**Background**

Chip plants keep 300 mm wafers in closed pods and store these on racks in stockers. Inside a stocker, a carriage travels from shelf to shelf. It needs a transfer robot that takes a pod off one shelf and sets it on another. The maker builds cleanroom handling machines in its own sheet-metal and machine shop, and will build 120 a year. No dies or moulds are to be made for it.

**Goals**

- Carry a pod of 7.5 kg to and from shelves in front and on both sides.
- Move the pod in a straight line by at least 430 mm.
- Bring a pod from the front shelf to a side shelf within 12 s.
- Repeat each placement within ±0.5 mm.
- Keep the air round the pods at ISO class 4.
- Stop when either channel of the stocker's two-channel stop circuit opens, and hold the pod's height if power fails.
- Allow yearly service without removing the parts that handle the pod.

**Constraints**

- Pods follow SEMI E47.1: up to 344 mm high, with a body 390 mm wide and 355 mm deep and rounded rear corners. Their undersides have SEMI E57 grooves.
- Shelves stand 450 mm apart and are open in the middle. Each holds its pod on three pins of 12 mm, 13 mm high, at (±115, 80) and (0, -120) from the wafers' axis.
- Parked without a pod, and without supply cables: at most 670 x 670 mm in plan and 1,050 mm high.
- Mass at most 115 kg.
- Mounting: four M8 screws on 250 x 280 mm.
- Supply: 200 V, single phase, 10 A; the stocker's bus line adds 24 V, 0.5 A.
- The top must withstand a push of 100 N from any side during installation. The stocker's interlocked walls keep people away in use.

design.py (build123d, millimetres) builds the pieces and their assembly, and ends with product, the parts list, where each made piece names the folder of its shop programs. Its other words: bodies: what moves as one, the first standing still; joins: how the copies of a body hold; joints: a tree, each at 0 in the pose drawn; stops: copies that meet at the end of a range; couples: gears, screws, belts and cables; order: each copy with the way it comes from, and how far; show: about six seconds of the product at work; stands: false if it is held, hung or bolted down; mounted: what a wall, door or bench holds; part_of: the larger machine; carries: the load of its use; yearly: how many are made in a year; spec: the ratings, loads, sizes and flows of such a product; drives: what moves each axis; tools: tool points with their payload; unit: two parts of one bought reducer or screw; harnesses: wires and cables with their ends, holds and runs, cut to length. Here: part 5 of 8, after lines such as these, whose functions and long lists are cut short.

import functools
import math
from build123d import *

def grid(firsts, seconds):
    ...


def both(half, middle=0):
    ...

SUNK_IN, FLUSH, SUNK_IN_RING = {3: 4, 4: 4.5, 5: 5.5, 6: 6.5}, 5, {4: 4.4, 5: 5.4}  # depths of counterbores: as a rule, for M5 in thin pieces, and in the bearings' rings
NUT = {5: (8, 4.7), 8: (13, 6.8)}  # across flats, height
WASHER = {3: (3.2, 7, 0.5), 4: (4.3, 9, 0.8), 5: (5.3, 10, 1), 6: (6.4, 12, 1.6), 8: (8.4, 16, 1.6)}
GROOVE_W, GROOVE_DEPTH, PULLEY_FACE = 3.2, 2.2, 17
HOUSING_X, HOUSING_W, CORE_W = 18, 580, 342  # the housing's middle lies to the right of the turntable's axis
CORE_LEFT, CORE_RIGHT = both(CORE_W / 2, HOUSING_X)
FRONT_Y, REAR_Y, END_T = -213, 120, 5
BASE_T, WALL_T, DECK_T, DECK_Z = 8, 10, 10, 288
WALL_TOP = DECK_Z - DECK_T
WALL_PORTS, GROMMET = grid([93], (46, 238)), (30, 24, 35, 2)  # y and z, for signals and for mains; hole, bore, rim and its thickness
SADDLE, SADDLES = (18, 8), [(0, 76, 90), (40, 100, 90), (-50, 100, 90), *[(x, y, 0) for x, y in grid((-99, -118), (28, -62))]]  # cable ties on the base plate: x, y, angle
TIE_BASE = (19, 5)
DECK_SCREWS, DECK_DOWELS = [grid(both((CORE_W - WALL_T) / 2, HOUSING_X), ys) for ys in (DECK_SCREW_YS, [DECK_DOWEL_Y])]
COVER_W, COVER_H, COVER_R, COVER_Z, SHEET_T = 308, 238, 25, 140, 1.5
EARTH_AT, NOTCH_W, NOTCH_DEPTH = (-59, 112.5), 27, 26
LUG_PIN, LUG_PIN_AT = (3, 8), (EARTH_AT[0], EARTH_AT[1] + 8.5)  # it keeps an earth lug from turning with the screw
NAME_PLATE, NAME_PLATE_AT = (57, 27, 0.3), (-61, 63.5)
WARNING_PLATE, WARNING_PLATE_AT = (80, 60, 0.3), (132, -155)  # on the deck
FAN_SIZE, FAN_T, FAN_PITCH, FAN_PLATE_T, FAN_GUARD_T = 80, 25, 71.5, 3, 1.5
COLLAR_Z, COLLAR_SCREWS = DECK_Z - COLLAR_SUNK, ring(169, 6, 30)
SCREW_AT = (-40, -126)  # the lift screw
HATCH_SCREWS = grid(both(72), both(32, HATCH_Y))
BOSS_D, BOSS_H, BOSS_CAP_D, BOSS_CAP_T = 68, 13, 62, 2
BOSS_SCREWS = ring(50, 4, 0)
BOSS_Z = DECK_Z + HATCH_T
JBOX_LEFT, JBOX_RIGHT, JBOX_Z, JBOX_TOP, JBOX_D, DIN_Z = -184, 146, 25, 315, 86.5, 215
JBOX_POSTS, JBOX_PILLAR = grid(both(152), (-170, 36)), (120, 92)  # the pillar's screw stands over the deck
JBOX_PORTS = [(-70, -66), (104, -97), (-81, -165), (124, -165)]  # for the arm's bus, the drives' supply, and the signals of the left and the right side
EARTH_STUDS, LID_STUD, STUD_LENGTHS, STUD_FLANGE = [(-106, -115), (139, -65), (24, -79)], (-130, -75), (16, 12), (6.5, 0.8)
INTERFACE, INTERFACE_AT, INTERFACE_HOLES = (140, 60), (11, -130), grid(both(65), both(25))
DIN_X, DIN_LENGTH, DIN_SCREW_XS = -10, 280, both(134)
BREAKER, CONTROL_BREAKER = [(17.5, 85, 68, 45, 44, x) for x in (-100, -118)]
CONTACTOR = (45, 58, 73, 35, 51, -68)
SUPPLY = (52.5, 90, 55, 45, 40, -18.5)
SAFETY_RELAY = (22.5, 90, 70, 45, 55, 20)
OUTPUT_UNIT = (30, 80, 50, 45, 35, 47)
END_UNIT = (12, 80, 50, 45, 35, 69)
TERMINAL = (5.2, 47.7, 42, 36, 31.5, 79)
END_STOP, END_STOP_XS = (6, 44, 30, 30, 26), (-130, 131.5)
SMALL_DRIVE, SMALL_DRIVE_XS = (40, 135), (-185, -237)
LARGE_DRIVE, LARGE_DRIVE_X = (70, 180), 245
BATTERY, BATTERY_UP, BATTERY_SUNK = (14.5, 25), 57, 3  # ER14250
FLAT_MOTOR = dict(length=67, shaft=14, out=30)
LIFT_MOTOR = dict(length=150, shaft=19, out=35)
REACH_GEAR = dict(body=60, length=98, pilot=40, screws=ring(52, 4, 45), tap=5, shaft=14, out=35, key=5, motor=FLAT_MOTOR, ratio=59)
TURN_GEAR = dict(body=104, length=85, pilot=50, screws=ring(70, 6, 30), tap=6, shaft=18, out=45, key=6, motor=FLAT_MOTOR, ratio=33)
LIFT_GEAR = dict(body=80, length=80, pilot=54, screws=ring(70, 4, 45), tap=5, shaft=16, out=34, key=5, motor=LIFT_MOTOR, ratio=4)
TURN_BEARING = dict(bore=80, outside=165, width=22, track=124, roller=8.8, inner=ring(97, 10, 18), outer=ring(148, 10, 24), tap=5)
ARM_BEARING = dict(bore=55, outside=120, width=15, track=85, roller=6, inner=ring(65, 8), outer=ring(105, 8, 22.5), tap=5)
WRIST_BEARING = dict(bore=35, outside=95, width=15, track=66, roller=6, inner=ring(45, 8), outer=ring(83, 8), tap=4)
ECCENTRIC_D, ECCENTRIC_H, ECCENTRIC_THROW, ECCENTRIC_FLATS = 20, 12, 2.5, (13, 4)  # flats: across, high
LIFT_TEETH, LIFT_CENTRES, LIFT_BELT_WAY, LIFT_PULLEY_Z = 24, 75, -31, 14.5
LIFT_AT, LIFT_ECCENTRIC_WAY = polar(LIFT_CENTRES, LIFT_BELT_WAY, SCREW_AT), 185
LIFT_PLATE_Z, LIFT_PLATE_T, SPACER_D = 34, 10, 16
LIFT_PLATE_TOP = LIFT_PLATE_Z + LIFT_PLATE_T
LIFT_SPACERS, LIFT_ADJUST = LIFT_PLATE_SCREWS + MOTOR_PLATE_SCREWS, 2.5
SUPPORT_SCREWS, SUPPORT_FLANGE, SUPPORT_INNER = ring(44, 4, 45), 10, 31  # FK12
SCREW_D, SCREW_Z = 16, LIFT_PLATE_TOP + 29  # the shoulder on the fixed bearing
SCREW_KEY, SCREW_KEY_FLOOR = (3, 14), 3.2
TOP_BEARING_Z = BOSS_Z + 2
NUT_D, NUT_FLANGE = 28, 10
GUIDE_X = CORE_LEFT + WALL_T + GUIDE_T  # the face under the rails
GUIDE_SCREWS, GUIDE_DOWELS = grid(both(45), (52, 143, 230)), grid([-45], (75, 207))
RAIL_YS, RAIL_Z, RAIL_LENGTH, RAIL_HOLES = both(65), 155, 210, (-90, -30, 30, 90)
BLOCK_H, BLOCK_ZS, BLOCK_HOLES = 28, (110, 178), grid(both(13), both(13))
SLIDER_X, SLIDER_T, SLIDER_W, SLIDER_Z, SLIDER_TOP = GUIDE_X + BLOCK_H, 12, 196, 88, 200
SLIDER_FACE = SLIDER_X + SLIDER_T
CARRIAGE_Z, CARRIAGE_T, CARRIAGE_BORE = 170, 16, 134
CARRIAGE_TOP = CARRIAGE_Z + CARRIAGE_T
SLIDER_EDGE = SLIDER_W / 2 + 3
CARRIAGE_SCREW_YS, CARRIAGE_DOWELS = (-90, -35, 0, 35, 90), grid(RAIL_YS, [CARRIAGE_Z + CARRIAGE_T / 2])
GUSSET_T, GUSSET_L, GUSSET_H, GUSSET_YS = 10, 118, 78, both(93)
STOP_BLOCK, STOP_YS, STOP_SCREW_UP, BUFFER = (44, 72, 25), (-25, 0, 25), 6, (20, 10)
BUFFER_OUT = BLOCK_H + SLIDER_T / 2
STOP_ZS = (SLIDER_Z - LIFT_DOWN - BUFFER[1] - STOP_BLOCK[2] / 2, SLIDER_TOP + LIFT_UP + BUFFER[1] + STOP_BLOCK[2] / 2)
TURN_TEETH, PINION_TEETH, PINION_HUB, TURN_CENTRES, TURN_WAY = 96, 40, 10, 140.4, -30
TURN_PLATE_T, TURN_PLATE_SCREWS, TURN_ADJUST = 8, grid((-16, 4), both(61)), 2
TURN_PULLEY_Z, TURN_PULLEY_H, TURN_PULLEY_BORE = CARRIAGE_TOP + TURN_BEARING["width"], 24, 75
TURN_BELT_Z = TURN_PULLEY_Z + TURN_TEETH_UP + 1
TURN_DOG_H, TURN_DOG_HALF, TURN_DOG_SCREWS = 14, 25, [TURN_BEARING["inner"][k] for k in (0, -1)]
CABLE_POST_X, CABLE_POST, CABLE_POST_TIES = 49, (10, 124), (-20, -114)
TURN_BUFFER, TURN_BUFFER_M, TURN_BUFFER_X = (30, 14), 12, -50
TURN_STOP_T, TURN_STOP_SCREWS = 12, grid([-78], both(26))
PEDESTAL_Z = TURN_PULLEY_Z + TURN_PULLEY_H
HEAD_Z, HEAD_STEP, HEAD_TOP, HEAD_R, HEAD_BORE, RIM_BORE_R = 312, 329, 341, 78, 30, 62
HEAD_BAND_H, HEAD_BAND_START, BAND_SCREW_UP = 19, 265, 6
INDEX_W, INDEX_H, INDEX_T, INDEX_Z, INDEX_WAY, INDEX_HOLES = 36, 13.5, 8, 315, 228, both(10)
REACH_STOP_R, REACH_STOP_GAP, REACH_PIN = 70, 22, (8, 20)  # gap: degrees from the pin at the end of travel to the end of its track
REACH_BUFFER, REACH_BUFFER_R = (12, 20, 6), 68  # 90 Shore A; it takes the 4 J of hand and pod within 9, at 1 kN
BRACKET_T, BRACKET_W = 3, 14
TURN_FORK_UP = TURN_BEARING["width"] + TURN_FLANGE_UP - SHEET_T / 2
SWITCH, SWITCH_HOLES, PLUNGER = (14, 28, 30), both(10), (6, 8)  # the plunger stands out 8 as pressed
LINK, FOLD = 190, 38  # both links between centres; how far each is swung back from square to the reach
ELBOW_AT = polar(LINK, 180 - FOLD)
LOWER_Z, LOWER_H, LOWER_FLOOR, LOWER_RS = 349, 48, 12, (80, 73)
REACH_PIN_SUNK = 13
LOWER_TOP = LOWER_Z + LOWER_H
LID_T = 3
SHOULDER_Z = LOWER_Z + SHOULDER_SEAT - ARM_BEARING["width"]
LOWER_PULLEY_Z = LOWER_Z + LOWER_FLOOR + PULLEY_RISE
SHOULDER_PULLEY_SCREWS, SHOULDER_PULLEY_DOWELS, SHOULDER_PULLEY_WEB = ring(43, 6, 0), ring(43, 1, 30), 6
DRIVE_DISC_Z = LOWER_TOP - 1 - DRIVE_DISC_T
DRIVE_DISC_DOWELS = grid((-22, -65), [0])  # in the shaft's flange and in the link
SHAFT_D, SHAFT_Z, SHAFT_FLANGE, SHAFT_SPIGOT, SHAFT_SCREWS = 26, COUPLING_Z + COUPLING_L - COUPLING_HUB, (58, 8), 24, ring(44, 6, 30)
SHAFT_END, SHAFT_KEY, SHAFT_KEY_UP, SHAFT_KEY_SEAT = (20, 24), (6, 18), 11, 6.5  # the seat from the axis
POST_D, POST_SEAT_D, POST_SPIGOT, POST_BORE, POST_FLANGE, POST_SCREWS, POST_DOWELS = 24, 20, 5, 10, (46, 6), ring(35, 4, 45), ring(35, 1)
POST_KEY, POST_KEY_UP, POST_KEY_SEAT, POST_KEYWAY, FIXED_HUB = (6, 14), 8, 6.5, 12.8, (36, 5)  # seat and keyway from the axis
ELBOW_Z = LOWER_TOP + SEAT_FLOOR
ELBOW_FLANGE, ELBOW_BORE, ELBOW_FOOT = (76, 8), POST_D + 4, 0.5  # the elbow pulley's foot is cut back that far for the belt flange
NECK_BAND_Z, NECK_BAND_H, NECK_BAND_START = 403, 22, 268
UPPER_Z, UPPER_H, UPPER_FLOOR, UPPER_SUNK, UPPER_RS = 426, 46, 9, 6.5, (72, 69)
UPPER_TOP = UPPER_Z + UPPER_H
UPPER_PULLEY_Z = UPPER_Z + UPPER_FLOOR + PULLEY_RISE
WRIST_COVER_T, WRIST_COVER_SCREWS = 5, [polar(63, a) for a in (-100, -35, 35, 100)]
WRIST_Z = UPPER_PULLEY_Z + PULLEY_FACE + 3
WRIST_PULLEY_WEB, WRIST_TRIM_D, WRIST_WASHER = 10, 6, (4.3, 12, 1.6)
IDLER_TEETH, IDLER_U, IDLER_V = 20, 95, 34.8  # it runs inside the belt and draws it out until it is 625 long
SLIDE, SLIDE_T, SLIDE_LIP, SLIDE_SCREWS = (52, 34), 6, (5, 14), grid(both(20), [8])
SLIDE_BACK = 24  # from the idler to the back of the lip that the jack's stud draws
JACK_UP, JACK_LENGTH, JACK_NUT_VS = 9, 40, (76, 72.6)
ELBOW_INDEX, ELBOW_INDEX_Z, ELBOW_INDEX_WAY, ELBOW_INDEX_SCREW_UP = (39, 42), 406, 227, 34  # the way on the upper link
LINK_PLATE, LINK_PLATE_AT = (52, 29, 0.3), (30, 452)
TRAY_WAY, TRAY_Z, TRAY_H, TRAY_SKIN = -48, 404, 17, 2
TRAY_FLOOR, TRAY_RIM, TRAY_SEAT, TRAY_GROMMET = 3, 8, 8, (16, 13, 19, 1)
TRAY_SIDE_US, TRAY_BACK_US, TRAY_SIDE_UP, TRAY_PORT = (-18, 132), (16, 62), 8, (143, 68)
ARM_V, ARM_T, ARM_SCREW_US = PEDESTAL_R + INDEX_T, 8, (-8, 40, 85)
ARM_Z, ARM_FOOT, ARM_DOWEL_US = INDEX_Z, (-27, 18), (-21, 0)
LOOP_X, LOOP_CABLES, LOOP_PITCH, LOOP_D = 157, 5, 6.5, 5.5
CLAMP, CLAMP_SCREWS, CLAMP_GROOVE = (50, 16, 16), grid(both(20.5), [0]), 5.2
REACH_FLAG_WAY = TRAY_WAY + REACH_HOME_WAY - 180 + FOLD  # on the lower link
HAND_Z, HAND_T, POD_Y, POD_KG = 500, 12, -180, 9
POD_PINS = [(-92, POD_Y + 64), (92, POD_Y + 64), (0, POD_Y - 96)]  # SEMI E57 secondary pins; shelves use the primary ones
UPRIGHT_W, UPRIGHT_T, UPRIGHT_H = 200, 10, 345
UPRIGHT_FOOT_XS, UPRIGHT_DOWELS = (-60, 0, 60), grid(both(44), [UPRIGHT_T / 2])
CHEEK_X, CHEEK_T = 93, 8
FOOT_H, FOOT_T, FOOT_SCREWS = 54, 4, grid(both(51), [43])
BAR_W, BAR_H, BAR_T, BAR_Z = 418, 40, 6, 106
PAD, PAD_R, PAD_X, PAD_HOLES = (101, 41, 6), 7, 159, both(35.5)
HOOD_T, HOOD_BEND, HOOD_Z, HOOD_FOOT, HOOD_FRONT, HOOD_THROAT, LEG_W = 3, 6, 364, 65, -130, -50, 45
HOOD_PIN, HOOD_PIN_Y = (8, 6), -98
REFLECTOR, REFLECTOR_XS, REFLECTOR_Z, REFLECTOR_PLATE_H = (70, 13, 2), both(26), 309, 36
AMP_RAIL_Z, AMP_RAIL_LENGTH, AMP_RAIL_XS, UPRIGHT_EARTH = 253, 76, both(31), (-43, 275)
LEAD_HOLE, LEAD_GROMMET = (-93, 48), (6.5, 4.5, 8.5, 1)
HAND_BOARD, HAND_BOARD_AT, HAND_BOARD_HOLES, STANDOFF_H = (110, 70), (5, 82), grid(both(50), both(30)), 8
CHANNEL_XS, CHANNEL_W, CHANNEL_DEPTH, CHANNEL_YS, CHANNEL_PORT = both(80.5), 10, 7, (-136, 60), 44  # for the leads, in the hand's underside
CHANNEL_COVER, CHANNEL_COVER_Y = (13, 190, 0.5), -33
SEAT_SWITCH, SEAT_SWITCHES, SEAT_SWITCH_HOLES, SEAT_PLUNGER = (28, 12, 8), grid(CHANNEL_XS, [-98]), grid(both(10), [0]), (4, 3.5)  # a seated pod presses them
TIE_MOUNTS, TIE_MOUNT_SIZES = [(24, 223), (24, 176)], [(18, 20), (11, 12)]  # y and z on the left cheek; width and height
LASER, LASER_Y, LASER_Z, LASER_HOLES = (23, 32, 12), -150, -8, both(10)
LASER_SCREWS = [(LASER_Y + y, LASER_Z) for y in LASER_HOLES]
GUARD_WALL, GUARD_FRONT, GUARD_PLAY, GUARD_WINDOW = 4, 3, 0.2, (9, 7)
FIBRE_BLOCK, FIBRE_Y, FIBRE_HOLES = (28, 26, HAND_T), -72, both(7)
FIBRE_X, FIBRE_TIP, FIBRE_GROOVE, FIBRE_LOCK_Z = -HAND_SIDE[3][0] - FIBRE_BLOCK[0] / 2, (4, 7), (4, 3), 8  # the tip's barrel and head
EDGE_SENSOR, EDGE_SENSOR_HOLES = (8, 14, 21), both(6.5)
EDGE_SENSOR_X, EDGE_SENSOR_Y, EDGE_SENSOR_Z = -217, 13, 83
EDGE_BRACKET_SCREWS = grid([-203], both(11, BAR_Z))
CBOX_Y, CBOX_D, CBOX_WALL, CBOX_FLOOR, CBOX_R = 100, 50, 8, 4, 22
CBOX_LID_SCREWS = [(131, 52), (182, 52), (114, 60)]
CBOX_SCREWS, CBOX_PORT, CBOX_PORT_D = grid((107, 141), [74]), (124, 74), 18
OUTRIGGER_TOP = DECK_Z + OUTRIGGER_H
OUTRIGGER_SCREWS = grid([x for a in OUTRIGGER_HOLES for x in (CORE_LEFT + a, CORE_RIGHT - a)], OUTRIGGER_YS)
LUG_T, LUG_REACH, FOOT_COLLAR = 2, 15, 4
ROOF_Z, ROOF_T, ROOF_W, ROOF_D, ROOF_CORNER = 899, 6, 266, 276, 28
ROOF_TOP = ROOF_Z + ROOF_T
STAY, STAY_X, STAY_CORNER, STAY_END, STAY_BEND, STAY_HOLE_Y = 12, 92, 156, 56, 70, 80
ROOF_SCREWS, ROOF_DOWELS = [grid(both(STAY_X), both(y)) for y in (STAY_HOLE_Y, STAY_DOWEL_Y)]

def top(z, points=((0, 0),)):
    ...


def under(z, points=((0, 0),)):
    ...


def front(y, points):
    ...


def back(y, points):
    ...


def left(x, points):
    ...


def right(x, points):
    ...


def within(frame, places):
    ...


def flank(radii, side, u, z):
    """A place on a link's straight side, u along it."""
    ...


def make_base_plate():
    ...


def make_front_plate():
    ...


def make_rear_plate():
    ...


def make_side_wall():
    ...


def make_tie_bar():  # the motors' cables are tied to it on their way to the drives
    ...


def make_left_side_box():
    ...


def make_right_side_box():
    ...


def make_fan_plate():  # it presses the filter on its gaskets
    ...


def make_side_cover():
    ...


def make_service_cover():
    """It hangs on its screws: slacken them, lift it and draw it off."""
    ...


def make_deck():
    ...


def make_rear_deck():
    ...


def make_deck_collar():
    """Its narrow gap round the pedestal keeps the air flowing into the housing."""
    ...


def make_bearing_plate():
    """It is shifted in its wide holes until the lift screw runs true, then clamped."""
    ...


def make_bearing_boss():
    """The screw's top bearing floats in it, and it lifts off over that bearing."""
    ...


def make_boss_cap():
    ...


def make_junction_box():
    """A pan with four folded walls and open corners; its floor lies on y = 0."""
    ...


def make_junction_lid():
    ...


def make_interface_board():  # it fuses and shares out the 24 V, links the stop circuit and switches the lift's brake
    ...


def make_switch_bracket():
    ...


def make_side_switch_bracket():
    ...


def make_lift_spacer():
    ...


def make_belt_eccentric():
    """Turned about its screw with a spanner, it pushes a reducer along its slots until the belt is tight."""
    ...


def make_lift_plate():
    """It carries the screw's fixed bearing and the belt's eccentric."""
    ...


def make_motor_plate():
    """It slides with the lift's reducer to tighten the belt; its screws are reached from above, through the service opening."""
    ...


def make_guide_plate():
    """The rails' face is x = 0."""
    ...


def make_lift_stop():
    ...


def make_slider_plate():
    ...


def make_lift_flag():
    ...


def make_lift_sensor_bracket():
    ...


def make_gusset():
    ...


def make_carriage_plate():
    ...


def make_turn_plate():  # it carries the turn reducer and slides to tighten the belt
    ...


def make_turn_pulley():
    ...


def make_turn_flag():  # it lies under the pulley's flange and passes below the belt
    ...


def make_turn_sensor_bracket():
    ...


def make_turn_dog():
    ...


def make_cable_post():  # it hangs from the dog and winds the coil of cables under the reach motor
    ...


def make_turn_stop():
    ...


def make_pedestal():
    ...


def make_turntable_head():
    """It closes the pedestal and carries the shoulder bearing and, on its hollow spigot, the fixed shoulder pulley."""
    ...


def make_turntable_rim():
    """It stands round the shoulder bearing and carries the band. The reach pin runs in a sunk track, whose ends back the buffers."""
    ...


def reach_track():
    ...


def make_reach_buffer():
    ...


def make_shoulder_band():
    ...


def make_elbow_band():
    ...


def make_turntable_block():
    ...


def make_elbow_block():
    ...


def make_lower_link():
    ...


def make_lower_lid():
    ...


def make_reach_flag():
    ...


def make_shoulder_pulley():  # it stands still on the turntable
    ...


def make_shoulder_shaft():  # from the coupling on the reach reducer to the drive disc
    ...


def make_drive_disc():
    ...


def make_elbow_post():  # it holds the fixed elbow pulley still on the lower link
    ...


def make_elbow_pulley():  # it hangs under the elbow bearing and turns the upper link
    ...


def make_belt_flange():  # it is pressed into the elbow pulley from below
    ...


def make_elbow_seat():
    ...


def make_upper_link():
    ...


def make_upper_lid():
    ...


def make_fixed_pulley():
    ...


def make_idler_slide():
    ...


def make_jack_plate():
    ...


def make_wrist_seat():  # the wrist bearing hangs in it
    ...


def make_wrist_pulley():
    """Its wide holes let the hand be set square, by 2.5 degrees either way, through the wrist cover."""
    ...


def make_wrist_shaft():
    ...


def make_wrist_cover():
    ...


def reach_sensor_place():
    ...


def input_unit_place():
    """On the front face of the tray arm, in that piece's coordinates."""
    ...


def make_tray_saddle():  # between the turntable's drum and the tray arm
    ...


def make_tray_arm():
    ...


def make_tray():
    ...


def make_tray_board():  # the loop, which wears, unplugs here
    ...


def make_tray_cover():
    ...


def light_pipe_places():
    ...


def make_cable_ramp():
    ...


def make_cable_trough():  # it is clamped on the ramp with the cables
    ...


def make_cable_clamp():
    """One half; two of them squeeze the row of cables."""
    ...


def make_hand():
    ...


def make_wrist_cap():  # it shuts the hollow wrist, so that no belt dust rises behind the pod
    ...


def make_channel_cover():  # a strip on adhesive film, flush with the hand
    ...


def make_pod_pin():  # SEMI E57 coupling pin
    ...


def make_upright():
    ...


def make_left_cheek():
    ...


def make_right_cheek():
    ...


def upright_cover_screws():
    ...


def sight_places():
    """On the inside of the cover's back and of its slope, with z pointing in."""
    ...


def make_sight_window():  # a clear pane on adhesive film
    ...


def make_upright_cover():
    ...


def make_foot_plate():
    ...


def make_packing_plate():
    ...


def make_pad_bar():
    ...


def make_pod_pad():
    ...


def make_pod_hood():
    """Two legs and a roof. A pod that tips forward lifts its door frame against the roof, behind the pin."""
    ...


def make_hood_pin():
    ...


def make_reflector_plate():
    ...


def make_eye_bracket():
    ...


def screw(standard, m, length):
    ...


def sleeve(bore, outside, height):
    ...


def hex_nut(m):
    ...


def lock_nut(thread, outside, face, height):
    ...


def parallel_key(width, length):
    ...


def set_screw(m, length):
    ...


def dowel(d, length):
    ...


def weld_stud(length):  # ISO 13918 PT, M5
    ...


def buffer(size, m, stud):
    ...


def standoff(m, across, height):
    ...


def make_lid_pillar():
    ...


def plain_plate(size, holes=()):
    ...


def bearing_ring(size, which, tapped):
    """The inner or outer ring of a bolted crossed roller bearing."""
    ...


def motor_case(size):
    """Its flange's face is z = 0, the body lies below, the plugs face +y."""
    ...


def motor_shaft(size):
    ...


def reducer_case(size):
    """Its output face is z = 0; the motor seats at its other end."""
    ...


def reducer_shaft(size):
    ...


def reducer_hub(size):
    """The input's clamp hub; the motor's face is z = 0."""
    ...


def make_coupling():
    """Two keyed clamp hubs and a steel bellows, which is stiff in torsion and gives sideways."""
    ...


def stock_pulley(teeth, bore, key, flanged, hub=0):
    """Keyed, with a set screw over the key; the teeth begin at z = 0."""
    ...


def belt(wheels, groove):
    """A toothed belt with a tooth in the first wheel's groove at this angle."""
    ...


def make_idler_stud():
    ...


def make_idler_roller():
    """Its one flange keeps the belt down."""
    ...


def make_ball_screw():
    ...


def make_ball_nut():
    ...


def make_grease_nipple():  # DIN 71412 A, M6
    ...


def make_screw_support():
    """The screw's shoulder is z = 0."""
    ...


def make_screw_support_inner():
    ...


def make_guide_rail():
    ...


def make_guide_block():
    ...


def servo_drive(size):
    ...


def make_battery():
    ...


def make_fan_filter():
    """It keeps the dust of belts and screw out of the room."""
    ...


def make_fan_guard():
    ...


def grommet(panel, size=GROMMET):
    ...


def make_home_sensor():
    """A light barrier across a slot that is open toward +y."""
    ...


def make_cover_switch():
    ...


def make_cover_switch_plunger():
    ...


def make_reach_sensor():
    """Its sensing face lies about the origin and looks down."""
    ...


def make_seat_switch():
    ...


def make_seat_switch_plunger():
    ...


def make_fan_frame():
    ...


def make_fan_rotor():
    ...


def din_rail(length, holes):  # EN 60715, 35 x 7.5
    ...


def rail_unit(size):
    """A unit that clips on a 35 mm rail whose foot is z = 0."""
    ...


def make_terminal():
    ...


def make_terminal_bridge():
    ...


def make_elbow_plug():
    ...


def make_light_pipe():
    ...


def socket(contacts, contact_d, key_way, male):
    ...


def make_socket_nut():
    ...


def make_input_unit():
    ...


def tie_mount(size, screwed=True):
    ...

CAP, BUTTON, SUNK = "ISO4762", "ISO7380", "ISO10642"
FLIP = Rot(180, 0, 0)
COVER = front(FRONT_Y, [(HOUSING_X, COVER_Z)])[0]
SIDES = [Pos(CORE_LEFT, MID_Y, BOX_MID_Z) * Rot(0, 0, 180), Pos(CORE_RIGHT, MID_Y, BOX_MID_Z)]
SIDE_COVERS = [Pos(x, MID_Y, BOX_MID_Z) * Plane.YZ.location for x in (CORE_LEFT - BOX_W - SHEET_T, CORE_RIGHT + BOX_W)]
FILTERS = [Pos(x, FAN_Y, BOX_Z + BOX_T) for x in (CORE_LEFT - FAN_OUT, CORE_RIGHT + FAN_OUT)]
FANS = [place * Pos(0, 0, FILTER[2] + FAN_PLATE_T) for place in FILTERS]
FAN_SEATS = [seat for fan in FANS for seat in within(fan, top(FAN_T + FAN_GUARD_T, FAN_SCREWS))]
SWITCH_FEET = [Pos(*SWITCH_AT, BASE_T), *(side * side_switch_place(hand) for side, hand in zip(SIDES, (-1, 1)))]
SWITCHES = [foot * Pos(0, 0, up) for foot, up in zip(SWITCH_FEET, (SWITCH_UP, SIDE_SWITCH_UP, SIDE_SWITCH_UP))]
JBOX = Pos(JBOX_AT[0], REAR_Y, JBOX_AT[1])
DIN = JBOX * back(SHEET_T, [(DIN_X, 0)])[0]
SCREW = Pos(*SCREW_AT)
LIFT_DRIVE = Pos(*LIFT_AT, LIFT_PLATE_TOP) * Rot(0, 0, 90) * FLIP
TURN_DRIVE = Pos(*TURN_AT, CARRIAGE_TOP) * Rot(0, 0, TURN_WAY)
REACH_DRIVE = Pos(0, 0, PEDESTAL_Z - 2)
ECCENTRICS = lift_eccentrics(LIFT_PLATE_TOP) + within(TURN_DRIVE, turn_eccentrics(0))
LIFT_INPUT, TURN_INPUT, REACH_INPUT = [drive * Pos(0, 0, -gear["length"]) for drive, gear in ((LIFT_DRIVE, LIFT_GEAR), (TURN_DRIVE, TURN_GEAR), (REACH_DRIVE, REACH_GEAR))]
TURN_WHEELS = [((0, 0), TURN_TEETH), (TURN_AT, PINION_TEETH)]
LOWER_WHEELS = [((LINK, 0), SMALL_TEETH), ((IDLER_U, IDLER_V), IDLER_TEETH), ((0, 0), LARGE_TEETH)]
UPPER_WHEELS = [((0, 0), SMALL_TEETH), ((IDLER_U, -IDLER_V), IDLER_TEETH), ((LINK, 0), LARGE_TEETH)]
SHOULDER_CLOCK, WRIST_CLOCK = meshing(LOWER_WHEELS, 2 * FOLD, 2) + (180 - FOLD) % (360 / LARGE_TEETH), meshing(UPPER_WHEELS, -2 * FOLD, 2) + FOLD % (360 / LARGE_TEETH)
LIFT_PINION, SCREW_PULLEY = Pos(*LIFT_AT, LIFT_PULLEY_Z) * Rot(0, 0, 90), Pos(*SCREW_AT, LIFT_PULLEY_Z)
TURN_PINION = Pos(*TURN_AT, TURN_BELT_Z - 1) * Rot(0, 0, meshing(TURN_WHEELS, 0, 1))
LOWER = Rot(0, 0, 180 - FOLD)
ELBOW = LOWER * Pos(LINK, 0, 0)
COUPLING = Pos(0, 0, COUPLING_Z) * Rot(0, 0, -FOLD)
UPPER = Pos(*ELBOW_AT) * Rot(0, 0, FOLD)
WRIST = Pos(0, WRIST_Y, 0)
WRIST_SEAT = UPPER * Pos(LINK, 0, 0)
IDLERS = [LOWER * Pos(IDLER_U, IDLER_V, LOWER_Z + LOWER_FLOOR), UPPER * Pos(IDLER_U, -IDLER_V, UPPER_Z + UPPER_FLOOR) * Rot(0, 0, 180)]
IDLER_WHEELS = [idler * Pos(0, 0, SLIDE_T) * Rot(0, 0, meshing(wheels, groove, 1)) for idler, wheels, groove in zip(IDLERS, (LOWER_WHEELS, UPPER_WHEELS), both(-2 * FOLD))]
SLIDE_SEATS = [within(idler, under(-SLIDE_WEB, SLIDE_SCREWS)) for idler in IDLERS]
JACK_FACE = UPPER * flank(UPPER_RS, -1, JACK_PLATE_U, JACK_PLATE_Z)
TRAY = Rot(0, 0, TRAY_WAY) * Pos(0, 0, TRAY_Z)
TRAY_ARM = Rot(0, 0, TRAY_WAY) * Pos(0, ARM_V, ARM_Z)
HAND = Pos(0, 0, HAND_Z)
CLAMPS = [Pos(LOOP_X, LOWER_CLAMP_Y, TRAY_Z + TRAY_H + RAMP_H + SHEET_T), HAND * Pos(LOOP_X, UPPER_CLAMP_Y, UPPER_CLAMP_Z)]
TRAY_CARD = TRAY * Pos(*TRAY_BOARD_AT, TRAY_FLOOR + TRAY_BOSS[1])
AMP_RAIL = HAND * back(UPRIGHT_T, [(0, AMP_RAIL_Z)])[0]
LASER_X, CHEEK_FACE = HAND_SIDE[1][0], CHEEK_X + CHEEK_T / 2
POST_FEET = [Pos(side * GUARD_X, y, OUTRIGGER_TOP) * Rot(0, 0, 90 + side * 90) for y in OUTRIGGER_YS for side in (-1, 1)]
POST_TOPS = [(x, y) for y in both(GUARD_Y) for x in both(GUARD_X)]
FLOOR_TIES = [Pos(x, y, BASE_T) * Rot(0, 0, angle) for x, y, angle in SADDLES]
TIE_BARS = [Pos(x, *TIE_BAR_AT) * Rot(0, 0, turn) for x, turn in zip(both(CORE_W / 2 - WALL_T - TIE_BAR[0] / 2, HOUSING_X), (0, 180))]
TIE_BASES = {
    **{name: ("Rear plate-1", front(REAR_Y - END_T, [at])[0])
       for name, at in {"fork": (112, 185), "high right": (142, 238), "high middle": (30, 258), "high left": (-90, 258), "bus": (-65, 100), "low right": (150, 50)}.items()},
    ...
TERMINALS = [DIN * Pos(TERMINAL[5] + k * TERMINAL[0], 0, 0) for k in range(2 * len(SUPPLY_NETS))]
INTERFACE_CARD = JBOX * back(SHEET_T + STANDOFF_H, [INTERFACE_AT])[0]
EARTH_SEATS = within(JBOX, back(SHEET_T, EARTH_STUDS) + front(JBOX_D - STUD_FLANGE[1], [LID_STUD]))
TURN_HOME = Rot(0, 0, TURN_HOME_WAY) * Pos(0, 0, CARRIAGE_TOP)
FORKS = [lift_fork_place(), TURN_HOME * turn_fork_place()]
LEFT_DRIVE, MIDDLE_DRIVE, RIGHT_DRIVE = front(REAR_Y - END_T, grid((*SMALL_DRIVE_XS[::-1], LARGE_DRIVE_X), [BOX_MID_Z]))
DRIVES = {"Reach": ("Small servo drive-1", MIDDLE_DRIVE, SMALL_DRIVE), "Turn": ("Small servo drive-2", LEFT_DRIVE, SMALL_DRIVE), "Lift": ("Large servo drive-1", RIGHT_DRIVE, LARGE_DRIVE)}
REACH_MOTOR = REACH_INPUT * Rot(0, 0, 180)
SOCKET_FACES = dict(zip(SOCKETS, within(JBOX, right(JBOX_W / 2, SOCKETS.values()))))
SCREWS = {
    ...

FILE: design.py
    "Amplifier rail screw": (CAP, 4, 10, within(AMP_RAIL, top(1, grid(AMP_RAIL_XS, [0])))),
    "Edge bracket screw": (CAP, 3, 8, within(HAND, back(BRACKET_T, EDGE_BRACKET_SCREWS))),
    "Edge sensor screw": (BUTTON, 3, 12, within(HAND, left(EDGE_SENSOR_X - EDGE_SENSOR[0], [(EDGE_SENSOR_Y, EDGE_SENSOR_Z + z) for z in EDGE_SENSOR_HOLES]))),
    "Left laser screw": (CAP, 3, 30, within(HAND, left(-LASER_X - LASER[0], LASER_SCREWS))),
    "Right laser screw": (CAP, 3, 35, within(HAND, right(LASER_X + LASER[0] + GUARD_WALL, LASER_SCREWS))),
    "Fibre block screw": (CAP, 3, 30, within(HAND, left(FIBRE_X - FIBRE_BLOCK[0] / 2 + SUNK_IN[3], [(FIBRE_Y + y, -HAND_T / 2) for y in FIBRE_HOLES]))),
    "Tie mount screw": (BUTTON, 3, 8, within(HAND, left(-CHEEK_FACE - 2, TIE_MOUNTS))),
    "Cable box screw": (CAP, 4, 16, within(HAND, left(CHEEK_FACE - CHEEK_T, CBOX_SCREWS))),
    "Cable box lid screw": (BUTTON, 3, 8, within(HAND, front(CBOX_Y - SHEET_T, CBOX_LID_SCREWS))),
    "Upper clamp screw": (BUTTON, 3, 25, within(CLAMPS[1], top(CLAMP[2], CLAMP_SCREWS))),
    "Upright cover screw": (BUTTON, 3, 8, within(HAND, upright_cover_screws())),
    "Outrigger screw": (CAP, 6, 35, top(OUTRIGGER_TOP - 8, OUTRIGGER_SCREWS)),
    "Lug screw": (BUTTON, 5, 10, [foot * Pos(LUG_REACH, 0, LUG_T) for foot in POST_FEET]),
    "Stay screw": (CAP, 5, 20, top(ROOF_TOP + STAY, POST_TOPS)),
    "Roof screw": (SUNK, 4, 16, under(ROOF_Z, ROOF_SCREWS)),
}

# name: diameter, length, places of the middle
DOWELS = {
    "Guide plate dowel": (6, 20, left(CORE_LEFT + WALL_T, GUIDE_DOWELS)),
    "Deck dowel": (4, 16, top(WALL_TOP, DECK_DOWELS)),
    "Carriage dowel": (6, 20, left(SLIDER_FACE, CARRIAGE_DOWELS)),
    "Shoulder pulley dowel": (4, 12, top(LOWER_PULLEY_Z, SHOULDER_PULLEY_DOWELS)),
    "Drive disc dowel": (5, 16, within(LOWER, top(DRIVE_DISC_Z, DRIVE_DISC_DOWELS))),
    "Elbow post dowel": (4, 12, within(ELBOW, top(LOWER_Z + LOWER_FLOOR, POST_DOWELS))),
    "Upright dowel": (4, 12, top(HAND_Z, UPRIGHT_DOWELS)),
    "Tray arm dowel": (5, 28, within(TRAY_ARM, back(ARM_T - 14, grid(ARM_DOWEL_US, [INDEX_H / 2])))),
    "Roof dowel": (4, 12, top(ROOF_TOP + 3, sorted(ROOF_DOWELS, key=lambda at: at[::-1]))),
}


def dowels(name):
    d, length, places = DOWELS[name]
    return [place * Pos(0, 0, -length / 2) * dowel(d, length) for place in places]


def screws(name):
    *size, places = SCREWS[name]
    return [place * screw(*size) for place in places]


def each(places, piece):
    return [place * piece for place in places]


if __name__ == "__main__":
    assembly = Compound(children=[
        Pos() * make_base_plate(),  # Base plate-1
        *each([Pos(x, 0, 0) for x in (CORE_LEFT, CORE_RIGHT - WALL_T)], make_side_wall()),  # Side wall
        Pos(HOUSING_X, FRONT_Y + END_T, 0) * Rot(90, 0, 0) * make_front_plate(),  # Front plate-1
        Pos(HOUSING_X, REAR_Y, 0) * Rot(90, 0, 0) * make_rear_plate(),  # Rear plate-1
        SIDES[0] * make_left_side_box(),  # Left side box-1
        SIDES[1] * make_right_side_box(),  # Right side box-1

        *each(SIDE_COVERS, make_side_cover()),  # Side cover
        COVER * make_service_cover(),  # Service cover-1
        COVER * Pos(*NAME_PLATE_AT, SHEET_T) * plain_plate(NAME_PLATE),  # Rating plate-1
        COVER * Pos(*EARTH_AT) * sleeve(*WASHER[5]),  # Earth washer-1
        COVER * Pos(*LUG_PIN_AT, -END_T) * dowel(*LUG_PIN),  # Lug pin-1
        Pos(0, 0, WALL_TOP) * make_deck(),  # Deck-1
        Pos(0, 0, WALL_TOP) * make_rear_deck(),  # Rear deck-1
        Pos(*WARNING_PLATE_AT, DECK_Z) * plain_plate(WARNING_PLATE),  # Warning plate-1
        Pos(0, 0, COLLAR_Z) * make_deck_collar(),  # Deck collar-1
        Pos(*SCREW_AT, DECK_Z) * make_bearing_plate(),  # Bearing plate-1
        *each(within(SCREW, top(BOSS_Z, HATCH_SCREWS)), sleeve(*WASHER[8])),  # Bearing plate washer
        Pos(*SCREW_AT, BOSS_Z) * make_bearing_boss(),  # Bearing boss-1
        Pos(*SCREW_AT, BOSS_Z + BOSS_H) * make_boss_cap(),  # Boss cap-1
        *each(within(SCREW, top(BOSS_Z + BOSS_H + BOSS_CAP_T, BOSS_SCREWS)), sleeve(*WASHER[5])),  # Boss washer
        *each(FILTERS, make_fan_filter()),  # Outlet filter
        *each([fan * Pos(0, 0, -FAN_PLATE_T) for fan in FANS], make_fan_plate()),  # Fan plate
        *each(FANS, make_fan_frame()),  # Fan frame
        *each(FANS, make_fan_rotor()),  # Fan rotor
        *each([fan * Pos(0, 0, FAN_T) for fan in FANS], make_fan_guard()),  # Fan guard
        *each(FAN_SEATS, sleeve(*WASHER[3])),  # Fan washer
        *each([MIDDLE_DRIVE, LEFT_DRIVE], servo_drive(SMALL_DRIVE)),  # Small servo drive
        RIGHT_DRIVE * servo_drive(LARGE_DRIVE),  # Large servo drive-1
        *each([face * Pos(0, BATTERY_UP, depth - BATTERY_SUNK) for _, face, (_, depth) in DRIVES.values()], make_battery()),  # Encoder battery
        SWITCH_FEET[0] * make_switch_bracket(),  # Switch bracket-1
        *each(SWITCH_FEET[1:], make_side_switch_bracket()),  # Side switch bracket
        *each(SWITCHES, make_cover_switch()),  # Cover switch
        *each([switch * front(-SWITCH[1] / 2, [(0, 0)])[0] for switch in SWITCHES], make_cover_switch_plunger()),  # Cover switch plunger
        *each(right(CORE_LEFT, WALL_PORTS) + left(CORE_RIGHT, WALL_PORTS), grommet(WALL_T)),  # Wall grommet
        *each(within(JBOX, back(-END_T, JBOX_PORTS)), grommet(END_T + SHEET_T)),  # Box grommet
        *each(FLOOR_TIES, tie_mount(SADDLE)),  # Cable saddle
        *each(TIE_BARS, make_tie_bar()),  # Tie bar
        *each([place for _, place in TIE_BASES.values()], tie_mount(TIE_BASE, False)),  # Tie base
        JBOX * make_junction_box(),  # Junction box-1
        *each(within(JBOX, back(0, EARTH_STUDS)), weld_stud(STUD_LENGTHS[0])),  # Earth stud
        JBOX * front(JBOX_D, [LID_STUD])[0] * weld_stud(STUD_LENGTHS[1]),  # Lid stud-1
        *each(EARTH_SEATS, hex_nut(5)),  # Earth nut
        *each([seat * Pos(0, 0, NUT[5][1] + 1) for seat in EARTH_SEATS], hex_nut(5)),  # Lug nut
        *each(within(INTERFACE_CARD, top(-STANDOFF_H, INTERFACE_HOLES)), standoff(3, 5.5, STANDOFF_H)),  # Interface standoff
        INTERFACE_CARD * make_interface_board(),  # Interface board-1
        JBOX * Pos(0, JBOX_D, 0) * make_junction_lid(),  # Junction lid-1
        *each(within(JBOX, back(SHEET_T, JBOX_POSTS)), standoff(4, 7, JBOX_D - SHEET_T)),  # Lid standoff
        JBOX * back(SHEET_T, [JBOX_PILLAR])[0] * make_lid_pillar(),  # Lid pillar-1
        SOCKET_FACES["Mains"] * socket(3, 1.5, 180, True),  # Mains socket-1
        SOCKET_FACES["Control"] * socket(5, 1.5, 36, True),  # Control socket-1
        SOCKET_FACES["Stop"] * socket(8, 0.8, 22.5, False),  # Stop socket-1
        SOCKET_FACES["Bus"] * socket(4, 1, 135, True),  # Bus socket-1
        *each([SOCKET_FACES[f"{axis} command"] for axis in ("Lift", "Turn", "Reach")], socket(4, 1, 45, False)),  # Command socket
        *each([face * Pos(0, 0, -SHEET_T) * FLIP for face in SOCKET_FACES.values()], make_socket_nut()),  # Socket nut
        DIN * din_rail(DIN_LENGTH, DIN_SCREW_XS),  # DIN rail-1
        DIN * Pos(BREAKER[5], 0, 0) * rail_unit(BREAKER),  # Breaker-1
        DIN * Pos(CONTROL_BREAKER[5], 0, 0) * rail_unit(CONTROL_BREAKER),  # Control breaker-1
        DIN * Pos(CONTACTOR[5], 0, 0) * rail_unit(CONTACTOR),  # Contactor-1
        DIN * Pos(SUPPLY[5], 0, 0) * rail_unit(SUPPLY),  # Power supply-1
        DIN * Pos(SAFETY_RELAY[5], 0, 0) * rail_unit(SAFETY_RELAY),  # Safety relay-1
        DIN * Pos(OUTPUT_UNIT[5], 0, 0) * rail_unit(OUTPUT_UNIT),  # Bus output unit-1
        DIN * Pos(END_UNIT[5], 0, 0) * rail_unit(END_UNIT),  # Bus end unit-1
        *each(TERMINALS[:-2], make_terminal()),  # Terminal
        *each(TERMINALS[-2:], make_terminal()),  # Earth terminal
        *each([first * Pos(TERMINAL[0] / 2, 0, 7.5 + TERMINAL[2]) for first in TERMINALS[::2]], make_terminal_bridge()),  # Terminal bridge
        *each([DIN * Pos(x, 0, 0) for x in END_STOP_XS], rail_unit(END_STOP)),  # Rail end stop

        *each(top(BASE_T, LIFT_SPACERS), make_lift_spacer()),  # Lift spacer
        Pos(0, 0, LIFT_PLATE_Z) * make_lift_plate(),  # Lift plate-1
        Pos(0, 0, LIFT_PLATE_Z) * make_motor_plate(),  # Motor plate-1
        *each(top(LIFT_PLATE_TOP, LIFT_SPACERS), sleeve(*WASHER[6])),  # Lift plate washer
        *each([place * Pos(-ECCENTRIC_THROW, 0, 0) for place in ECCENTRICS], make_belt_eccentric()),  # Belt eccentric
        LIFT_DRIVE * reducer_case(LIFT_GEAR),  # Lift reducer case-1
        LIFT_DRIVE * reducer_shaft(LIFT_GEAR),  # Lift reducer shaft-1
        LIFT_INPUT * reducer_hub(LIFT_GEAR),  # Lift reducer hub-1
        LIFT_INPUT * motor_case(LIFT_MOTOR),  # Lift motor case-1
        LIFT_INPUT * motor_shaft(LIFT_MOTOR),  # Lift motor shaft-1
        LIFT_PINION * stock_pulley(LIFT_TEETH, LIFT_GEAR["shaft"], LIFT_GEAR["key"], True),  # Lift pinion-1
        LIFT_PINION * right(16, [(0, PULLEY_FACE / 2)])[0] * set_screw(4, 6),  # Lift pinion set screw-1
        SCREW_PULLEY * Pos(SCREW_KEY_FLOOR, 0, PULLEY_FACE / 2) * parallel_key(*SCREW_KEY),  # Screw key-1
        SCREW_PULLEY * stock_pulley(LIFT_TEETH, 10, 3, False),  # Screw pulley-1
        SCREW_PULLEY * right(14.2, [(0, PULLEY_FACE / 2)])[0] * set_screw(4, 8),  # Screw pulley set screw-1
        Pos(0, 0, LIFT_PULLEY_Z + 1) * belt([(SCREW_AT, LIFT_TEETH), (LIFT_AT, LIFT_TEETH)], 0),  # Lift belt-1
        Pos(*SCREW_AT, SCREW_Z) * make_screw_support(),  # Screw support-1
        Pos(*SCREW_AT, SCREW_Z) * make_screw_support_inner(),  # Screw support inner-1
        Pos(*SCREW_AT, SCREW_Z - SUPPORT_INNER) * FLIP * lock_nut(12, 22, 18, 8),  # Screw lock nut-1
        Pos(*SCREW_AT, SCREW_Z) * make_ball_screw(),  # Ball screw-1
        Pos(*SCREW_AT, CARRIAGE_Z) * make_ball_nut(),  # Ball nut-1
        SCREW * front(-24, [(0, CARRIAGE_Z - NUT_FLANGE / 2)])[0] * make_grease_nipple(),  # Grease nipple-1
        Pos(*SCREW_AT, TOP_BEARING_Z) * sleeve(15.2, 26, 8),  # Top bearing outer ring-1
        Pos(*SCREW_AT, TOP_BEARING_Z) * sleeve(10, 15.1, 8),  # Top bearing inner ring-1
        Pos(GUIDE_X, 0, 0) * make_guide_plate(),  # Guide plate-1
        *each([Pos(GUIDE_X, y, RAIL_Z) for y in RAIL_YS], make_guide_rail()),  # Guide rail
        *each([Pos(GUIDE_X, y, z) * way for y in RAIL_YS for z, way in zip(BLOCK_ZS, (FLIP, Pos()))], make_guide_block()),  # Guide block
        *each([Pos(GUIDE_X, 0, z) * way for z, way in zip(STOP_ZS, (Pos(), FLIP))], make_lift_stop()),  # Lift stop
        *each([Pos(GUIDE_X + BUFFER_OUT, y, z) * way * Pos(0, 0, STOP_BLOCK[2] / 2) for z, way in zip(STOP_ZS, (Pos(), FLIP)) for y in STOP_YS], buffer(BUFFER, 6, 12)),  # Lift buffer
        Pos(SLIDER_X, 0, 0) * make_slider_plate(),  # Slider plate-1
        *each(top(CARRIAGE_Z, grid([SLIDER_FACE], GUSSET_YS)), make_gusset()),  # Gusset
        Pos(0, 0, CARRIAGE_Z) * make_carriage_plate(),  # Carriage plate-1
        Pos(0, -SLIDER_EDGE, 0) * make_lift_flag(),  # Lift flag-1
        Pos() * make_lift_sensor_bracket(),  # Lift sensor bracket-1
        TURN_HOME * make_turn_sensor_bracket(),  # Turn sensor bracket-1
        *each(FORKS, make_home_sensor()),  # Home sensor

        Pos(0, 0, CARRIAGE_TOP) * bearing_ring(TURN_BEARING, "outer", False),  # Turn bearing outer ring-1
        Pos(0, 0, CARRIAGE_TOP) * bearing_ring(TURN_BEARING, "inner", True),  # Turn bearing inner ring-1
        TURN_DRIVE * make_turn_plate(),  # Turn plate-1
        *each(within(TURN_DRIVE, top(TURN_PLATE_T, TURN_PLATE_SCREWS)), sleeve(*WASHER[6])),  # Turn plate washer
        TURN_DRIVE * reducer_case(TURN_GEAR),  # Turn reducer case-1
        TURN_PINION * Pos(0, 0, CARRIAGE_TOP - TURN_BELT_Z + 1) * reducer_shaft(TURN_GEAR),  # Turn reducer shaft-1
        TURN_INPUT * reducer_hub(TURN_GEAR),  # Turn reducer hub-1
        TURN_INPUT * motor_case(FLAT_MOTOR),  # Turn motor case-1
        TURN_INPUT * motor_shaft(FLAT_MOTOR),  # Turn motor shaft-1
        TURN_PINION * stock_pulley(PINION_TEETH, TURN_GEAR["shaft"], TURN_GEAR["key"], True, PINION_HUB),  # Turn pinion-1
        TURN_PINION * right(19.4, [(0, 4 - PINION_HUB)])[0] * set_screw(4, 8),  # Turn pinion set screw-1
        Pos(0, 0, TURN_BELT_Z) * belt(TURN_WHEELS, 0),  # Turn belt-1
        Pos(0, 0, TURN_PULLEY_Z) * make_turn_pulley(),  # Turn pulley-1
        Pos(0, 0, CARRIAGE_TOP + TURN_FORK_UP + SHEET_T / 2) * make_turn_flag(),  # Turn flag-1
        Pos(0, 0, CARRIAGE_TOP) * make_turn_dog(),  # Turn dog-1
        Pos(CABLE_POST_X, 0, CARRIAGE_TOP - TURN_DOG_H) * make_cable_post(),  # Cable post-1
        Pos(0, 0, CARRIAGE_Z) * make_turn_stop(),  # Turn stop-1
        Pos(TURN_BUFFER_X, 0, CARRIAGE_Z) * buffer(TURN_BUFFER, TURN_BUFFER_M, TURN_STOP_T),  # Turn buffer-1
        Pos(0, 0, PEDESTAL_Z) * make_pedestal(),  # Pedestal-1
        Pos(0, 0, HEAD_Z) * make_turntable_head(),  # Turntable head-1
        Pos(0, 0, HEAD_STEP) * make_turntable_rim(),  # Turntable rim-1
        Pos(0, 0, HEAD_STEP) * Rot(0, 0, HEAD_BAND_START) * make_shoulder_band(),  # Shoulder band-1
        Pos(0, 0, INDEX_Z) * Rot(0, 0, INDEX_WAY) * make_turntable_block(),  # Turntable block-1
        Pos(0, 0, ARM_Z) * Rot(0, 0, TRAY_WAY) * make_tray_saddle(),  # Tray saddle-1
        *each([Rot(0, 0, way) * Pos(REACH_BUFFER_R, y, HEAD_TOP) for way, y in zip(reach_track(), both(-REACH_BUFFER[1] / 2))], make_reach_buffer()),  # Reach buffer
        REACH_DRIVE * reducer_case(REACH_GEAR),  # Reach reducer case-1
        REACH_DRIVE * LOWER * reducer_shaft(REACH_GEAR),  # Reach reducer shaft-1
        REACH_INPUT * reducer_hub(REACH_GEAR),  # Reach reducer hub-1
        REACH_MOTOR * motor_case(FLAT_MOTOR),  # Reach motor case-1
        REACH_INPUT * motor_shaft(FLAT_MOTOR),  # Reach motor shaft-1
        TRAY_ARM * make_tray_arm(),  # Tray arm-1
        TRAY_ARM * input_unit_place() * make_input_unit(),  # Bus input unit-1
        TRAY * make_tray(),  # Tray-1
        TRAY_CARD * make_tray_board(),  # Tray board-1
        TRAY * Pos(*TRAY_PORT) * grommet(TRAY_FLOOR, TRAY_GROMMET),  # Tray grommet-1
        TRAY * reach_sensor_place() * make_reach_sensor(),  # Reach sensor-1
        TRAY * make_tray_cover(),  # Tray cover-1
        *each(within(TRAY, light_pipe_places()), make_light_pipe()),  # Light pipe
        Pos(LOOP_X, 0, TRAY_Z + TRAY_H) * make_cable_ramp(),  # Cable ramp-1
        CLAMPS[0] * Pos(0, 0, -SHEET_T) * make_cable_trough(),  # Cable trough-1
        *each([clamp * half for clamp in CLAMPS for half in (Pos(), Pos(0, 0, CLAMP[2]) * FLIP)], make_cable_clamp()),  # Cable clamp

        Pos(0, 0, SHOULDER_Z) * bearing_ring(ARM_BEARING, "inner", False),  # Shoulder bearing inner ring-1
        LOWER * Pos(0, 0, SHOULDER_Z) * bearing_ring(ARM_BEARING, "outer", True),  # Shoulder bearing outer ring-1
        Pos(0, 0, LOWER_PULLEY_Z) * Rot(0, 0, SHOULDER_CLOCK) * make_shoulder_pulley(),  # Shoulder pulley-1
        LOWER * Pos(0, 0, LOWER_Z) * make_lower_link(),  # Lower link-1
        LOWER * Pos(-REACH_STOP_R, 0, LOWER_Z + REACH_PIN_SUNK - REACH_PIN[1]) * dowel(*REACH_PIN),  # Reach pin-1
        LOWER * Pos(0, 0, SHAFT_Z) * make_shoulder_shaft(),  # Shoulder shaft-1
        LOWER * Pos(SHAFT_KEY_SEAT, 0, SHAFT_Z + SHAFT_KEY_UP) * parallel_key(*SHAFT_KEY),  # Shaft key-1
        COUPLING * make_coupling(),  # Coupling-1
        LOWER * Pos(0, 0, DRIVE_DISC_Z) * make_drive_disc(),  # Drive disc-1
        LOWER * Pos(0, 0, LOWER_PULLEY_Z + 1) * belt(LOWER_WHEELS, 2 * FOLD),  # Lower belt-1
        *each(IDLERS, make_idler_slide()),  # Idler slide
        *each(SLIDE_SEATS[0] + SLIDE_SEATS[1], sleeve(*WASHER[4])),  # Slide washer
        *each([idler * Pos(0, 0, SLIDE_T) for idler in IDLERS], make_idler_stud()),  # Idler stud
        *each(IDLER_WHEELS, make_idler_roller()),  # Idler roller
        *each([idler * back(SLIDE_BACK - SLIDE_LIP[0] + JACK_LENGTH, [(0, JACK_UP)])[0] for idler in IDLERS], set_screw(5, JACK_LENGTH)),  # Jack stud
        *each([idler * back(v - IDLER_V, [(0, JACK_UP)])[0] for idler, v in zip(IDLERS, JACK_NUT_VS)], hex_nut(5)),  # Jack nut
        LOWER * Pos(0, 0, LOWER_TOP) * make_lower_lid(),  # Lower lid-1
        LOWER * Rot(0, 0, REACH_FLAG_WAY) * Pos(0, 0, LOWER_TOP + LID_T) * make_reach_flag(),  # Reach flag-1
        ELBOW * Pos(0, 0, LOWER_Z + LOWER_FLOOR) * make_elbow_post(),  # Elbow post-1
        ELBOW * Pos(0, 0, LOWER_Z + LOWER_FLOOR - POST_SPIGOT) * make_elbow_plug(),  # Elbow plug-1
        ELBOW * Pos(0, 0, LOWER_TOP) * make_elbow_seat(),  # Elbow seat-1
        Pos(*ELBOW_AT, NECK_BAND_Z) * Rot(0, 0, NECK_BAND_START) * make_elbow_band(),  # Elbow band-1
        ELBOW * Pos(0, 0, ELBOW_Z) * bearing_ring(ARM_BEARING, "outer", False),  # Elbow bearing outer ring-1
        UPPER * Pos(0, 0, ELBOW_Z) * bearing_ring(ARM_BEARING, "inner", True),  # Elbow bearing inner ring-1
        UPPER * Pos(0, 0, LOWER_PULLEY_Z) * make_elbow_pulley(),  # Elbow pulley-1
        UPPER * Pos(0, 0, LOWER_PULLEY_Z + ELBOW_FOOT) * make_belt_flange(),  # Belt flange-1
        UPPER * Pos(0, 0, UPPER_Z) * make_upper_link(),  # Upper link-1
        ELBOW * Pos(POST_KEY_SEAT, 0, UPPER_PULLEY_Z + POST_KEY_UP) * parallel_key(*POST_KEY),  # Post key-1
        ELBOW * Pos(0, 0, UPPER_PULLEY_Z) * make_fixed_pulley(),  # Fixed pulley-1
        ELBOW * Pos(0, 0, UPPER_PULLEY_Z + PULLEY_FACE) * lock_nut(POST_SEAT_D, 32, 28, 10),  # Post lock nut-1
        UPPER * Pos(0, 0, UPPER_PULLEY_Z + 1) * belt(UPPER_WHEELS, -2 * FOLD),  # Upper belt-1
        JACK_FACE * make_jack_plate(),  # Jack plate-1
        UPPER * flank(UPPER_RS, -1, *LINK_PLATE_AT) * plain_plate(LINK_PLATE),  # Arm rating plate-1
        UPPER * Pos(0, 0, ELBOW_INDEX_Z) * Rot(0, 0, ELBOW_INDEX_WAY) * make_elbow_block(),  # Elbow block-1
        UPPER * Pos(0, 0, UPPER_TOP) * make_upper_lid(),  # Upper lid-1
        UPPER * Pos(0, 0, UPPER_Z + UPPER_FLOOR - WRIST_COVER_T) * make_wrist_cover(),  # Wrist cover-1
        WRIST_SEAT * Pos(0, 0, UPPER_TOP) * make_wrist_seat(),  # Wrist seat-1
        WRIST_SEAT * Pos(0, 0, WRIST_Z + WRIST_BEARING["width"]) * FLIP * bearing_ring(WRIST_BEARING, "outer", False),  # Wrist bearing outer ring-1
        WRIST * Pos(0, 0, WRIST_Z) * bearing_ring(WRIST_BEARING, "inner", True),  # Wrist bearing inner ring-1
        WRIST * Pos(0, 0, UPPER_PULLEY_Z) * Rot(0, 0, WRIST_CLOCK) * make_wrist_pulley(),  # Wrist pulley-1
        *each(within(WRIST, under(WRIST_Z - WRIST_PULLEY_WEB, WRIST_BEARING["inner"])), sleeve(*WRIST_WASHER)),  # Wrist pulley washer
        WRIST * Pos(0, 0, WRIST_Z + WRIST_BEARING["width"]) * make_wrist_shaft(),  # Wrist shaft-1

        HAND * make_hand(),  # Hand-1
        HAND * WRIST * make_wrist_cap(),  # Wrist cap-1
        *each(top(HAND_Z, POD_PINS), make_pod_pin()),  # Pod pin
        *each(top(HAND_Z, SEAT_SWITCHES), make_seat_switch()),  # Seat switch
        *each(top(HAND_Z, SEAT_SWITCHES), make_seat_switch_plunger()),  # Seat switch plunger
        *each(top(HAND_Z - HAND_T, grid(CHANNEL_XS, [CHANNEL_COVER_Y])), make_channel_cover()),  # Channel cover
        HAND * make_upright(),  # Upright-1
        HAND * Pos(-CHEEK_X, 0, 0) * make_left_cheek(),  # Left cheek-1
        HAND * Pos(CHEEK_X, 0, 0) * make_right_cheek(),  # Right cheek-1
        HAND * make_upright_cover(),  # Upright cover-1
        *each(within(HAND, sight_places()), make_sight_window()),  # Sight window
        HAND * make_foot_plate(),  # Foot plate-1
        HAND * back(-FOOT_T, [LEAD_HOLE])[0] * grommet(FOOT_T + UPRIGHT_T, LEAD_GROMMET),  # Lead grommet-1
        HAND * make_packing_plate(),  # Packing plate-1
        HAND * make_pad_bar(),  # Pad bar-1
        *each(within(HAND, front(-BAR_T, grid(both(PAD_X), [BAR_Z]))), make_pod_pad()),  # Pod pad
        HAND * make_pod_hood(),  # Pod hood-1

        HAND * Pos(0, HOOD_PIN_Y, HOOD_Z) * make_hood_pin(),  # Hood pin-1
        HAND * Pos(0, 0, REFLECTOR_Z) * Rot(90, 0, 0) * make_reflector_plate(),  # Reflector plate-1
        HAND * Pos(0, -SHEET_T, REFLECTOR_Z) * Rot(90, 0, 0) * plain_plate(REFLECTOR, grid(REFLECTOR_XS, [0])),  # Reflector-1
        HAND * make_eye_bracket(),  # Eye bracket-1
